Subject: Bar clamp for our joinery and fabrication shops

Hello,

We supply tools to joinery shops that also do some welding. We need a hand-tightened bar clamp, with one fixed jaw and one that slides, for gluing up frames and holding steelwork. We expect to sell 20,000 a year and want to buy at about 25 euros each.

It should take anything from thin sheet up to 480 mm, which is a 450 mm frame with a protective block at each end. It has to press 100 mm in from the edge of square work. The jaws must pass between slats 40 mm apart; the handle stays outside. Faces may be up to 5 degrees out of parallel, and the work must not be scuffed as the clamp is tightened.

We need 6 kN of clamping force from no more than 200 N of hand force. At full opening it should also draw a sprung joint closed by 30 mm without being reset. People do heave on these, so a hard pull of 250 N on the handle must not leave the clamp bent.

The sliding jaw should go by hand to any position and hold there under load with nothing separate to lock. There should be no loose parts to lose. The clamp must not weigh more than 3 kg, because it is often held up with one hand.

Expect damp, dripping glue and weld spatter. A clamp is tightened about ten times a day, 250 days a year, and should last three years.

Regards,
Purchasing

# The design

**What 6 kN at arm's length means**

I rate the clamp at 7.5 kN, a quarter above the request. The force acts well to one side of the bar, so bending governs nearly everything.

The reach is 100 mm, but a bend between bar and fixed jaw takes some of it. I set the screw's axis 120 mm from the bar's inner edge, which is 133.5 mm from its centreline. The bar then carries 7.5 kN × 133.5 mm, about 1,000 N m. Spatter and hot work rule out plastic or wood, even for the handle.

**Where the screw sits, and how the jaw holds**

One layout puts the screw in a fixed head and pins the sliding jaw through holes in the bar. The pin is a loose part, and holes 25 mm apart would add up to 25 mm to the screw's travel. A cam lever is quick, but has too little stroke.

I put the screw in the sliding arm instead. The arm surrounds the rail with a slightly loose window. When the pad meets the work, the arm cocks and jams on the rail's two narrow edges. Clutch plates would do the same with more pieces, against the price.

The two contacts lie 20.2 mm apart along the rail. The arm holds if friction exceeds 20.2 / (2 × 133.5) = 0.076. Dry plated steel gives about 0.15, so the rail's edges stay unoiled. Each contact carries about 7.5 × 133.5 / 20.2 = 50 kN.

**A rail that must be hard to be light**

The rail is 27 mm deep and 14 mm thick. With a section modulus of about 1,650 mm³ it sees 1,000,000 / 1,650 plus 20 MPa of direct pull, about 630 MPa. Inside the bend, with its 16 mm radius, curvature would raise this by nearly half, to about 900 MPa. A 250 N pull on a freshly oiled thread gives 12 kN, and so 900 × 12 / 7.5 = 1,440 MPa, above the steel's yield near 1,350. The bend is therefore 20 mm thick, which brings the 900 down to 630 MPa and the 1,440 to about 1,010. Over 15 mm at each end it fades to the 14 mm of rail and leg.

Plain steel loses on mass. Even at 6 kN and 100 mm reach the stress is about 430 MPa. Bringing that down to 250 MPa takes a rail 1.7 times as thick, which adds over 1 kg. So the frame is 42CrMo4, hardened and tempered to about 46 HRC.

A separate jaw riveted to the rail also loses. Two rivets 20 mm apart would carry 34 kN each at the brief's limits, or 340 MPa in double shear for 8 mm rivets. Rail, bend, leg and foot are therefore one piece.

A trough 10 mm wide and 1.8 mm deep runs along each face. The troughs lie near the neutral axis, so they save about 125 g for almost no stiffness.

**The bow of the rail uses up screw travel**

At 480 mm opening and 7.5 kN the rail bows. With a second moment of area of 22,000 mm⁴, the jaws spread by 7,500 × 133.5² × 520 / (210,000 × 22,000), about 15 mm, and turn about 6 degrees apart. Leg, arm and cocking bring this to roughly 20 mm and 9 degrees. The screw must make up the first and the swivel pad the second.

**Screw, pad and handle**

The thread is Tr18x4. Its lead angle is 4.5 degrees against a friction angle near 9, so it cannot unwind. A two-start thread with 8 mm lead would have about 9 degrees and might creep back.

At a friction coefficient of 0.15, thread and ball together need about 2.4 N m per kN. The T-bar slides through the screw's head and gives a lever of 100 mm. Pushed through, its end reaches 105 mm from the axis and still turns clear of the rail at 120 mm.

The screw ends in a 12 mm ball inside the pad. The ball turns while the pad stands still on the work. The pad tilts 17 degrees each way before its lip meets the neck.

If the pad were what stops the screw on its way back, a 250 N heave would pull on its lip with over 6 kN and could open it. So a 6 × 28 mm spring pin through the screw meets the boss while the pad's flange is still 26 mm away. The pin's ends rub at a radius of about 11 mm, so even with an oiled thread the heave gives only about 8 kN, or 4 kN on each end. Acting 4 mm out on a section modulus of 18 mm³, that is about 890 MPa, and the pin's hardened spring steel yields above 1,100.

**Forging, and what is left as forged**

The frame and arm are drop-forged, as both change section and carry high bending. Bent drawn bar with a forged foot is the other route for the frame, but our shop neither bends steel profile nor forges a foot onto it.

The frame is forged flat. Only the foot's face and the rail's two edges are milled, which serves the price. The window therefore has 0.4 mm of play on the milled edges, where it locks, and 1 mm on the forged faces. Both forgings are chrome plated against damp and glue. Steel as hard as the frame's must be baked right after plating, or hydrogen may crack it under load.

The arm is forged along the rail's direction, so its sides draft from a parting 9 mm behind the front face. Its window is broached and its boss tapped.

The screw is turned from C45 bar, tempered and blackened. The pad is cold-headed from C10C wire and zinc plated. The T-bar is 9 mm drawn 23MnB4 wire with upset ends. Two pins are bought: a 5 × 18 mm grooved pin to keep the arm on the rail, and the screw's spring pin.

**Putting it together so nothing comes off**

1. Pass the T-bar through the screw's head and upset its second end.
2. Oil the screw and run it through the boss, ball first. The ball clears the thread's 14.2 mm core.
3. Run the screw forward for tool room and drive in its spring pin. Grease the socket, fit the pad and close its lip. Neither the pin nor the 30 mm pad can pass the boss, so both come after the screw.
4. Slide the arm onto the rail's free end, pad toward the foot.
5. Drive in the stop pin. Its ends stand proud of both faces and catch the eye.

**Check against the brief**

- **Opening, thin sheet to 480 mm: met.** The pad reaches the foot, and the jaws open to 491 mm. Even with the screw fully drawn back, all of the boss's thread bears and the pad is free to tilt.
- **Reach of 100 mm: met.** It is 120 mm along the unloaded rail and about 115 mm at the foot, where the bend's inside radius gets in the way. At 480 mm and 7.5 kN the rail's middle bows about 7 mm toward the work, which leaves 113 mm there.
- **Slats 40 mm apart: met.** The eye is widest, at 32 mm.
- **Faces 5 degrees out of parallel: met at 7.5 kN, missed at the hardest pull.** About 8 degrees remain at full opening and 7.5 kN. A hard pull of 250 N there leaves only about 5, and about 3 on a freshly oiled thread. The lip would then press on the neck, so lip or neck must be cut back for at least 2 degrees more tilt.
- **No scuffing: to be tested.** The ball turns in the standing pad, but as the rail bows it also tips the foot against the work. If that leaves marks, the foot needs a swivelling face too.
- **6 kN from 200 N: met by calculation.** With the 100 mm lever it takes 6 × 2.4 / 0.100 = 144 N, or about 180 N with a dirty thread at 0.2 friction.
- **Closing by 30 mm: met.** The screw travels 61 mm, and about 3.5 full turns bear over the first 55 mm. Less 20 mm of bow, about 35 mm is left.
- **250 N without a bent clamp: missed in part.** That pull gives about 10.4 kN, or about 12 kN with a freshly oiled thread. At 12 kN the 20 mm bend sees about 1,010 MPa against a yield near 1,350, so it stays true without a force limiter. But the window's corners yield locally, even at 10.4 kN. The eye needs a thicker bridge and walls, within the 40 mm slats and the 3 kg, to keep its corners below yield at 12 kN, which is still to be shown. The screw's stress at that force must be worked out too, as the jaws turning apart also bend it.
- **Any position, nothing to lock: met on a dry rail, to be tested with wet glue on it.** The locking edges bed in slightly at the first hard tightening and mark the rail.
- **No loose parts: met.** Every piece is captive. A 250 N heave on the fully drawn-back screw goes into its spring pin, at about 890 MPa, and not into the pad's lip.
- **3 kg: met as drawn,** at 2.77 kg. The thicker eye may add 220 g, which leaves only 10 g for the forgings' tolerances. Its mass has to be worked out, and weight saved elsewhere to make room. Mass is also why the rail ends 11 mm past the opening asked for.
- **Damp, glue and spatter: to be tested.** The screw, its pin and the T-bar are only blackened, so they need oil to keep off rust.
- **Three years, or 7,500 tightenings: to be tested.** The window's upper corners work close to yield at 7.5 kN. I estimate about 14,000 tightenings for bare steel, and plating shortens that. A crack there would let go a loaded clamp, so before release the thicker eye must be shown to outlast the 7,500 with the plating counted.
- **25 euros: not costed.** Faces left as forged, wire-headed small parts and only two bought pins serve it, but every piece has yet to be priced at 20,000 a year.

The model that follows doesn't yet have the thicker eye or the pad's extra tilt, and that holds up its release.

design.py (build123d, millimetres) builds the pieces and their assembly, and ends with product, the parts list, where each made piece names the folder of its shop programs. Its other words: bodies: what moves as one, the first standing still; joins: how the copies of a body hold; joints: a tree, each at 0 in the pose drawn; holds_by: the pair that keeps a setting, or hand, or load; stops: copies that meet at the end of a range; order: each copy with the way it comes from, and how far; show: about six seconds of the product at work; stands: false if it is held, hung or bolted down; set: formed after fitting; yearly: how many are made in a year; spec: the ratings, loads, sizes and flows of such a product; lead: screwed in along its way.

FILE: design.py
"""All-steel F-clamp, 480 x 120 mm."""

from math import asin, cos, radians, sin, sqrt, tan

from build123d import *


THROAT = 120
FORCE = 7500  # rated clamping force
HAND = 250  # a hand's full force on the T-bar's far knob
DRAFT = 5
OVERCUT = 0.2

FRAME_L = 582
RAIL_W = 27
RAIL_T = 14
RAIL_CORNER = 2  # between these corners lie the flat lands on which the arm locks
TROUGH_W = 10
TROUGH_DEPTH = 1.8
END_EDGE = 0.8
BEND_R = 16
BEND_T = 20  # thicker than the rail, as curvature raises the stress inside the bend
BEND_FADE = 15  # over this length, rail and leg take up the bend's thickness
SHOULDER_DROP = 91  # from the rail's middle to where the leg starts to taper
SHOULDER_R = 15
SLOPE = 45
TAPER_W = 14.5  # the leg's width where it starts to blend into the rib
BLEND_L = 5
FOOT_L = 61
FOOT_W = 28
FOOT_T = 9
FOOT_PROUD = 4
FOOT_CHAMFER = 1
FOOT_ARCH = 50  # the foot's back is arched for draft
FOOT_EDGE = 2
RIB_H = 6
RIB_T = 11
RIB_PAST = 14  # the rib runs on past the middle of the foot
RIB_END_R = 7
RIB_EDGE = 3
AXIS_DROP = RAIL_W / 2 + THROAT
FOOT_X = RAIL_W + FOOT_PROUD

# Stop: grooved pin with centre grooves, ISO 8743, driven into a drilled hole of its own size
PIN_D = 5
PIN_L = 18
PIN_DOME = 0.6
PIN_X = FRAME_L - 8

THREAD_D = 18
PITCH = 4
FLANK = 15
TIP_PLAY = 0.25
BREAK = 0.35  # both edges of the crest are broken
ROOT_D = THREAD_D - PITCH - 2 * TIP_PLAY
ROOT_W = 1.5  # with room for the boss's plating
BREAK_W = ROOT_W + (THREAD_D - ROOT_D - 2 * BREAK) * tan(radians(FLANK))  # the groove's width where the breaks start
NUT_BORE = THREAD_D - PITCH + 0.2

# Sliding arm
ARM_L = 25  # along the rail, at the heel and the boss
EYE_L = 19.5
EYE_W = 32
EYE_TOP = 24.5
EYE_CORNER = 8
EYE_DROP = 18
HEEL_FROM, HEEL_TO = 4, 13
SHANK_DROP = 28
SHANK_W = 15.5
SHANK_L = 20.5  # along the rail, next to the boss
RAMP_FROM, RAMP_TO = 115, 121
BOSS_D = 30
WAIST_R = 7
BACK_R = 4
ARM_EDGE = 1.5
PARTING_X = 9
# The outline at each level along the rail: x, draft taken off all round, height of the eye.
# The trimmed band lies on both sides of the parting.
ARM_LEVELS = [(0, 1, 23), (3, 0.8, EYE_TOP), (3.5, 0.35, EYE_TOP), (PARTING_X, 0, EYE_TOP), (10.5, 0.15, EYE_TOP), (11.5, 0.7, 22.5), (ARM_L + 1, 2, 17)]
WINDOW_H = RAIL_W + 0.4  # on the milled lands
WINDOW_W = RAIL_T + 1  # on the forged faces
FLARE, FLARE_L = 0.4, 0.8  # the window's mouth at the heel is eased
LEAD, LEAD_L = 1, 4  # its front mouth is deeper, so that the rail bears under the thick of the eye's bridge
SINK_D = 18.5  # countersink in the boss's back, on which the screw's head stops
MOUTH_D, MOUTH_FLOOR = 20, 15  # sunk into the boss's front as a start for the drill; the spring pin stops on the land around it
MOUTH_R = 2
BOSS = Location((0, 0, -AXIS_DROP), (0, 90, 0))

# Screw, measured from the middle of its ball
BALL_D = 12
TIP_D = 6  # the ball's tip is flat, and its centre hole holds grease
TIP = -sqrt(BALL_D**2 - TIP_D**2) / 2
CENTRE_D = 3
CENTRE_DEPTH = CENTRE_D / 2 / tan(radians(30))
NECK_D = 8
NECK_R = 1.5
THREAD_END = 99.5
RELIEF = 3  # the thread runs out into a ring groove
GROOVE_END = THREAD_END + RELIEF / 2
HEAD_D = 16
HEAD_FROM = THREAD_END + RELIEF + (HEAD_D - ROOT_D) / 2  # behind a shoulder of 45 degrees
HEAD_CHAMFER = 0.8
SCREW_END = 132.5
CROSS_AT = 117
CROSS_HOLE = 9.3

# Screw's stop in front of the boss: slotted spring pin, ISO 8752, drawn as squeezed into its hole
STOP_D = 6
STOP_L = 28
STOP_WALL = 1.2
STOP_SLOT = 1
STOP_EDGE = 0.8
STOP_AT = 16

# Swivel pad
PAD_D = 30
PAD_H = 14
FLANGE_T = 3.5
FLANGE_EDGE = 1
CONE_D = 18
LIP_D = 13
LIP_AT = 3  # the lip closes this far behind the middle of the ball
SOCKET_D = BALL_D + 0.2
PAD_FACE = LIP_AT - PAD_H

# T-bar
BAR_D = 9
BAR_L = 122
KNOB_D = 12
KNOB_L = 9.5
KNOB_R = 3

ARM_X = 159
BALL_OUT = 22  # from the arm's front face to the middle of the ball
BALL_X = ARM_X - BALL_OUT
AXIS_Z = BAR_L / 2
RAIL_Z = AXIS_Z + AXIS_DROP


def leg_section(drop, width, thick=RAIL_T, bar=RectangleRounded):
    """The rail's section, at a level of the leg; the troughs shrink with it where it tapers."""
    share = (width - 2 * RAIL_CORNER) / (RAIL_W - 2 * RAIL_CORNER)
    depth = TROUGH_DEPTH * share
    radius = (TROUGH_W * share) ** 2 / (8 * depth) + depth / 2
    with BuildSketch() as rail:
        add(bar(width, thick, RAIL_CORNER))
        with GridLocations(0, thick + 2 * (radius - depth), 1, 2):
            Circle(radius, mode=Mode.SUBTRACT)
    return Pos(RAIL_W - width / 2, 0, -drop) * rail.face()


def rail_section(x, thick=RAIL_T, bar=RectangleRounded):
    """The same section, turned to stand across the rail at x."""
    return Location((x, 0, 0), (0, 90, 0)) * Pos(-RAIL_W / 2, 0, 0) * leg_section(0, RAIL_W, thick, bar)


def foot(rib_from):
    """The fixed jaw's pad, with the rib on its back."""
    back = FOOT_X - FOOT_T
    with BuildPart() as rib:
        with BuildSketch(Plane.XZ) as side:
            with Locations((back - RIB_H, -AXIS_DROP - RIB_PAST)):
                Rectangle(RIB_H + FOOT_T - FOOT_EDGE, AXIS_DROP + RIB_PAST - rib_from, align=Align.MIN)
            fillet(side.vertices().group_by(Axis.X)[0].sort_by(Axis.Y)[0], RIB_END_R)
        extrude(amount=RIB_T / 2, taper=DRAFT)
        fillet(rib.faces().sort_by(Axis.Y)[0].edges(), RIB_EDGE)
        mirror(about=Plane.XZ)
    with BuildPart() as pad:
        with BuildSketch(Plane.YZ.offset(FOOT_X)):
            with Locations((0, -AXIS_DROP)):
                SlotOverall(FOOT_L, FOOT_W, rotation=90)
        extrude(amount=-2 * FOOT_T)
        chamfer(pad.faces().sort_by(Axis.X)[-1].edges(), FOOT_CHAMFER)
        with Locations((back + FOOT_ARCH, 0, -AXIS_DROP)):
            Cylinder(FOOT_ARCH, 2 * FOOT_L, mode=Mode.INTERSECT)
        fillet(pad.faces().sort_by(Axis.X)[0].edges(), FOOT_EDGE)
        add(rib.part)
        fillet([edge for face in pad.faces() for wire in face.inner_wires() for edge in wire.edges()], FOOT_EDGE)
    return pad.part


def frame_body(bar=RectangleRounded):
    """Rail, bend, leg and foot, from a bar of that outline. Origin: the leg's back, level with the rail's middle."""
    bend = BEND_R + RAIL_W / 2
    rail_from = RAIL_W / 2 + bend
    angles = [radians(SLOPE * k / 3) for k in range(4)]
    shoulder = [(SHOULDER_DROP + SHOULDER_R * sin(a), RAIL_W - SHOULDER_R * (1 - cos(a))) for a in angles]
    taper_drop = shoulder[-1][0] + (shoulder[-1][1] - TAPER_W) / tan(radians(SLOPE))
    taper = [shoulder[-1], (taper_drop, TAPER_W), (taper_drop + BLEND_L, TAPER_W - BLEND_L, RIB_T - RIB_EDGE)]
    with BuildPart() as frame:
        with BuildLine(Plane.XZ):
            Line((RAIL_W / 2, -SHOULDER_DROP), (RAIL_W / 2, -bend - BEND_FADE))
        sweep(leg_section(*shoulder[0], bar=bar))
        loft([leg_section(bend + BEND_FADE, RAIL_W, bar=bar), leg_section(bend, RAIL_W, BEND_T, bar)], ruled=True)
        with BuildLine(Plane.XZ):
            TangentArc((RAIL_W / 2, -bend), (rail_from, 0), tangent=(0, 1))
        sweep(leg_section(bend, RAIL_W, BEND_T, bar))
        loft([rail_section(rail_from, BEND_T, bar), rail_section(rail_from + BEND_FADE, bar=bar)], ruled=True)
        with BuildLine(Plane.XZ):
            Line((rail_from + BEND_FADE, 0), (FRAME_L, 0))
        sweep(rail_section(rail_from + BEND_FADE, bar=bar))
        loft([leg_section(*level, bar=bar) for level in shoulder])
        loft([leg_section(*level, bar=bar) for level in taper], ruled=True)
        add(foot(taper_drop))
        chamfer(frame.faces().sort_by(Axis.X)[-1].edges(), END_EDGE)
    return frame.part


def make_frame():
    with BuildPart() as frame:
        add(frame_body())
        with Locations(Plane.XZ * Pos(PIN_X, 0)):
            Hole(PIN_D / 2)
    return frame.part


def groove_turn():
    """One turn of the thread's groove about Z; it starts on +X at z = 0."""
    side = [(ROOT_D / 2, ROOT_W / 2), (THREAD_D / 2 - BREAK, BREAK_W / 2), (THREAD_D / 2 + OVERCUT, BREAK_W / 2 + BREAK + OVERCUT)]
    with BuildPart() as turn:
        with BuildLine():
            Helix(PITCH, PITCH, ROOT_D / 2)
        with BuildSketch(Plane.XZ):
            with BuildLine():
                Polyline(*side, *[(r, -z) for r, z in side[::-1]], close=True)
            make_face()
        sweep(is_frenet=True)
    return turn.part


def arm_outline(inset, top):
    """Eye, shank and boss, seen along the rail."""
    half = [(EYE_W / 2, top), (EYE_W / 2, -EYE_DROP), (SHANK_W / 2, -SHANK_DROP), (SHANK_W / 2, -AXIS_DROP)]
    with BuildSketch() as outline:
        Polygon(*[(-y, z) for y, z in half], *half[::-1], align=None)
        with Locations(Location((0, -AXIS_DROP), 90)):
            Circle(BOSS_D / 2)
        fillet(outline.vertices().group_by(Axis.Y)[-1], EYE_CORNER)
        fillet(outline.vertices().filter_by_position(Axis.Y, -AXIS_DROP, -EYE_DROP), WAIST_R)
        if inset:
            offset(amount=-inset)
    return outline.face()


def arm_body():
    """The arm without its holes. Origin: its front face, at the rail's middle."""
    top, bottom = 2 * EYE_TOP, -AXIS_DROP - BOSS_D
    with BuildPart() as arm:
        loft([Plane.YZ.offset(x) * arm_outline(inset, height) for x, inset, height in ARM_LEVELS], ruled=True)
        # the back: eye, heel, tapering shank and boss
        with BuildSketch(Plane.XZ):
            with BuildLine():
                back = FilletPolyline((EYE_L, top), (EYE_L, -HEEL_FROM), (ARM_L, -HEEL_TO), (ARM_L, -SHANK_DROP),
                                      (SHANK_L, -RAMP_FROM), (ARM_L, -RAMP_TO), (ARM_L, bottom), radius=BACK_R)
                Polyline(back @ 1, (2 * ARM_L, bottom), (2 * ARM_L, top), back @ 0)
            make_face()
        extrude(amount=EYE_W, both=True, mode=Mode.SUBTRACT)
        fillet(arm.edges().group_by(Axis.X)[-1].sort_by(Axis.Z)[0], ARM_EDGE)
        fillet(arm.faces().sort_by(Axis.X)[0].edges(), ARM_EDGE)
    return arm.part


def boss_mouths():
    """What the dies sink into both ends of the boss."""
    with BuildPart() as mouths:
        with Locations(BOSS):
            Cone(MOUTH_D / 2, MOUTH_FLOOR / 2, PARTING_X, align=(Align.CENTER, Align.CENTER, Align.MIN))
        fillet(mouths.faces().sort_by(Axis.X)[-1].edges(), MOUTH_R)
        with Locations(BOSS * Pos(0, 0, ARM_L)):
            Cone(SINK_D / 4, SINK_D / 2, SINK_D / 4, align=(Align.CENTER, Align.CENTER, Align.MAX))
    return mouths.part


def make_sliding_arm():
    with BuildPart() as arm:
        add(arm_body())
        # the arm cocks on the rail, and the ends of this window lock on the whole width of its dry lands
        for x, grow in ((0, LEAD), (LEAD_L, 0), (ARM_L - FLARE_L, 0), (ARM_L, FLARE)):
            with BuildSketch(Plane.YZ.offset(x)):
                RectangleRounded(WINDOW_W + 2 * grow, WINDOW_H + 2 * grow, RAIL_CORNER + grow)
        loft(ruled=True, mode=Mode.SUBTRACT)
        # the tapped thread, drawn plain at its outer diameter
        with Locations(BOSS):
            Hole(THREAD_D / 2)
        add(boss_mouths(), mode=Mode.SUBTRACT)
    return arm.part


def neck_points():
    """Radius and height: where the ball ends, the neck's waist, and both ends of the thread's lead-in."""
    ball = BALL_D / 2
    angle = asin((NECK_D / 2 + NECK_R) / (ball + NECK_R))
    waist = (NECK_D / 2, (ball + NECK_R) * cos(angle))
    lead = (waist[0] + NECK_R * (1 - sqrt(0.5)), waist[1] + NECK_R * sqrt(0.5))
    return (ball * sin(angle), ball * cos(angle)), waist, lead, (THREAD_D / 2, lead[1] + THREAD_D / 2 - lead[0])


def make_screw():
    """Origin: the middle of the ball; the head lies toward +Z."""
    behind, waist, lead, crest = neck_points()
    head, root, rim = HEAD_D / 2, ROOT_D / 2, (TIP_D / 2, TIP)
    groove = groove_turn()
    with BuildPart() as screw:
        with BuildSketch(Plane.XZ):
            with BuildLine():
                ThreePointArc(rim, (BALL_D / 2, 0), behind)
                ThreePointArc(behind, waist, lead)
                Polyline(lead, crest, (crest[0], THREAD_END - crest[0] + root), (root, THREAD_END), (root, THREAD_END + RELIEF), (head, HEAD_FROM),
                         (head, SCREW_END - HEAD_CHAMFER), (head - HEAD_CHAMFER, SCREW_END), (0, SCREW_END), (0, TIP + CENTRE_DEPTH), (CENTRE_D / 2, TIP), rim)
            make_face()
        revolve(axis=Axis.Z)
        for k in range(1, int(GROOVE_END / PITCH) + 1):
            add(Pos(0, 0, GROOVE_END - k * PITCH) * groove, mode=Mode.SUBTRACT)
        with Locations(Plane.YZ * Pos(0, CROSS_AT)):
            Hole(CROSS_HOLE / 2)
        with Locations(Plane.XZ * Pos(0, STOP_AT)):
            Hole(STOP_D / 2)
    return screw.part


def make_swivel_pad():
    """With its lip closed. Origin: the middle of the socket, which opens toward +Z."""
    back = PAD_FACE + FLANGE_T
    with BuildPart() as pad:
        with BuildSketch(Plane.XZ) as half:
            Polygon((0, PAD_FACE), (PAD_D / 2, PAD_FACE), (PAD_D / 2, back), (CONE_D / 2, back), (LIP_D / 2, LIP_AT), (0, LIP_AT), align=None)
            fillet(half.vertices().filter_by_position(Axis.X, CONE_D / 2, PAD_D / 2), FLANGE_EDGE)
            Circle(SOCKET_D / 2, mode=Mode.SUBTRACT)
        revolve(axis=Axis.Z)
    return pad.part


def make_t_bar():
    """With both ends upset. Origin: its middle."""
    with BuildPart() as bar:
        with Locations((0, 0, (BAR_L - KNOB_L) / 2), (0, 0, (KNOB_L - BAR_L) / 2)):
            Cylinder(KNOB_D / 2, KNOB_L)
        fillet(bar.edges().filter_by(GeomType.CIRCLE), KNOB_R)
        Cylinder(BAR_D / 2, BAR_L - KNOB_L)
    return bar.part


def make_stop_pin():
    """Bought. Origin: its middle."""
    # its three ridges, which are about 0.25 larger than the hole and grip it, are left off
    with BuildPart() as pin:
        with BuildSketch(Plane.XZ):
            with BuildLine():
                dome = TangentArc((0, PIN_L / 2), (PIN_D / 2, PIN_L / 2 - PIN_DOME), tangent=(1, 0))
                Polyline(dome @ 1, (PIN_D / 2, 0), (0, 0), dome @ 0)
            make_face()
        revolve(axis=Axis.Z)
        mirror(about=Plane.XY)
    return pin.part


def make_spring_pin():
    """Bought. Origin: its middle."""
    with BuildPart() as pin:
        Cylinder(STOP_D / 2, STOP_L)
        chamfer(pin.edges().filter_by(GeomType.CIRCLE), STOP_EDGE)
        Cylinder(STOP_D / 2 - STOP_WALL, STOP_L, mode=Mode.SUBTRACT)
        with Locations((0, STOP_D / 2, 0)):
            Box(STOP_SLOT, STOP_D, STOP_L, mode=Mode.SUBTRACT)
    return pin.part


if __name__ == "__main__":
    assembly = Compound(children=[
        Location((0, 0, RAIL_Z)) * make_frame(),  # Frame-1
        Location((ARM_X, 0, RAIL_Z)) * make_sliding_arm(),  # Sliding arm-1
        Location((BALL_X, 0, AXIS_Z), (0, 90, 0)) * make_screw(),  # Screw-1
        Location((BALL_X, 0, AXIS_Z), (0, 90, 0)) * make_swivel_pad(),  # Swivel pad-1
        Location((BALL_X + CROSS_AT, 0, AXIS_Z)) * make_t_bar(),  # T-bar-1
        Location((PIN_X, 0, RAIL_Z), (90, 0, 0)) * make_stop_pin(),  # Stop pin-1
        Location((BALL_X + STOP_AT, 0, AXIS_Z), (90, 0, 0)) * make_spring_pin(),  # Spring pin-1
    ])

# Travel
GAP = BALL_X + PAD_FACE - FOOT_X
SLIDE_BACK = PIN_X - PIN_D / 2 - ARM_X - EYE_L
SCREW_BACK = BALL_OUT - STOP_AT - STOP_D / 2  # until the spring pin lies on the boss
SCREW_FORWARD = HEAD_FROM - BALL_OUT - ARM_L + (SINK_D - HEAD_D) / 2  # until the head's shoulder lies in the countersink
PER_MM = 360 / PITCH
BAR_SLIDE = (BAR_L - HEAD_D) / 2 - KNOB_L + 0.5  # the knob sinks a little into the cross hole
LEVER = (BAR_L - KNOB_L) / 2 + BAR_SLIDE  # with the bar pushed through to its knob
TILT = 17

product = {
    "name": "F-clamp 480 x 120",
    "yearly": 20000,
    "pieces": {
        "Frame": {"folder": "frame", "material": "alloy steel 42CrMo4", "finish": "chrome"},
        "Sliding arm": {"folder": "sliding_arm", "material": "alloy steel 42CrMo4", "finish": "chrome",
                        "threads": [{"male": False, "d": THREAD_D, "pitch": PITCH, "from": [0, 0, -AXIS_DROP], "to": [ARM_L, 0, -AXIS_DROP]}]},
        "Screw": {"folder": "screw", "material": "steel C45", "finish": "blackened steel",
                  "threads": [{"male": True, "d": THREAD_D, "pitch": PITCH, "from": [0, 0, NECK_D], "to": [0, 0, THREAD_END]}]},
        "Swivel pad": {"folder": "swivel_pad", "material": "cold-heading steel C10C", "finish": "zinc steel", "set": True},
        "T-bar": {"folder": "t_bar", "material": "bolt steel 23MnB4", "finish": "blackened steel", "set": True},
        "Stop pin": {"bought": f"grooved pin ISO 8743 {PIN_D} x {PIN_L}", "material": "steel", "finish": "zinc steel"},
        "Spring pin": {"bought": f"slotted spring pin ISO 8752 {STOP_D} x {STOP_L}", "material": "steel", "finish": "blackened steel"},
    },
    "bodies": {"frame": ["Frame-1", "Stop pin-1"], "arm": ["Sliding arm-1"], "screw": ["Screw-1", "Spring pin-1"], "pad": ["Swivel pad-1"], "bar": ["T-bar-1"]},
    "joins": [["Stop pin-1", "Frame-1", "press"], ["Spring pin-1", "Screw-1", "press"]],
    "joints": [
        # under load the arm also cocks by about a degree, which locks it
        {"name": "slide", "type": "slide", "on": "frame", "moves": "arm", "at": [ARM_X, 0, RAIL_Z], "axis": [1, 0, 0],
         "range": [-GAP, SLIDE_BACK], "holds_by": ["Sliding arm-1", "Frame-1"]},
        {"name": "screw", "type": "screw", "on": "arm", "moves": "screw", "at": [ARM_X, 0, AXIS_Z], "axis": [-1, 0, 0],
         "pitch": PITCH, "range": [-SCREW_BACK * PER_MM, SCREW_FORWARD * PER_MM]},
        {"name": "swivel", "type": "ball", "on": "screw", "moves": "pad", "at": [BALL_X, 0, AXIS_Z], "axis": [-1, 0, 0],
         "range": [-TILT, TILT], "holds_by": "load"},
        {"name": "bar", "type": "slide", "on": "screw", "moves": "bar", "at": [BALL_X + CROSS_AT, 0, AXIS_Z], "axis": [0, 0, 1],
         "range": [-BAR_SLIDE, BAR_SLIDE], "holds_by": "hand"},
    ],
    "stops": [
        {"joint": "slide", "at": -GAP, "between": ["Swivel pad-1", "Frame-1"]},
        {"joint": "slide", "at": SLIDE_BACK, "between": ["Sliding arm-1", "Stop pin-1"]},
        {"joint": "screw", "at": -SCREW_BACK * PER_MM, "between": ["Spring pin-1", "Sliding arm-1"]},
        {"joint": "screw", "at": SCREW_FORWARD * PER_MM, "between": ["Screw-1", "Sliding arm-1"]},
        {"joint": "bar", "at": -BAR_SLIDE, "between": ["T-bar-1", "Screw-1"]},
        {"joint": "bar", "at": BAR_SLIDE, "between": ["T-bar-1", "Screw-1"]},
    ],
    "order": [
        {"put": ["Frame-1"]},
        {"group": "jaw", "steps": [
            {"put": ["Sliding arm-1"]},
            {"group": "spindle", "steps": [{"put": ["Screw-1"]}, {"put": ["T-bar-1"], "from": [0, 0, 1], "travel": BAR_L / 2 + HEAD_D}]},
            {"put": ["@spindle"], "from": [1, 0, 0], "travel": ARM_L + BALL_OUT + BALL_D, "lead": PITCH, "at": [ARM_X, 0, AXIS_Z]},
            {"put": ["Spring pin-1"], "from": [0, -1, 0], "travel": 2 * THREAD_D},
            # the screw is run forward while the lip is closed, to give the tool room
            {"put": ["Swivel pad-1"], "from": [-1, 0, 0], "travel": PAD_H},
        ]},
        {"put": ["@jaw"], "from": [1, 0, 0], "travel": FRAME_L - BALL_X + PAD_H},
        {"put": ["Stop pin-1"], "from": [0, -1, 0], "travel": 2 * RAIL_T},
    ],
    "show": [
        {"move": {"slide": 250}, "seconds": 1},
        {"move": {"slide": 35 - GAP}, "seconds": 1.4},
        {"move": {"screw": 30 * PER_MM}, "seconds": 2.4, "steady": True},
        {"move": {"bar": -BAR_SLIDE}, "seconds": 0.4},
        {"move": {"screw": 35 * PER_MM}, "seconds": 1},
    ],
    "stands": False,
    "spec": {
        "size": [FRAME_L, EYE_W, RAIL_Z + EYE_TOP],
        "grams": 2770,
        "work": [{"drive": "screw", "by": "arm", "out": "screw", "travel": SCREW_BACK + SCREW_FORWARD, "newtons": FORCE}],
        "loads": [{"on": "Swivel pad-1", "newtons": FORCE, "way": [1, 0, 0]},
                  {"on": "Frame-1", "newtons": FORCE, "way": [-1, 0, 0], "at": [FOOT_X, 0, AXIS_Z]},
                  # the hand tightens with the bar pushed through
                  {"on": "T-bar-1", "newtons": HAND, "way": [0, 1, 0], "at": [BALL_X + CROSS_AT, 0, AXIS_Z - LEVER]},
                  {"joint": "screw", "newton_metres": HAND * LEVER / 1000}],
    },
}
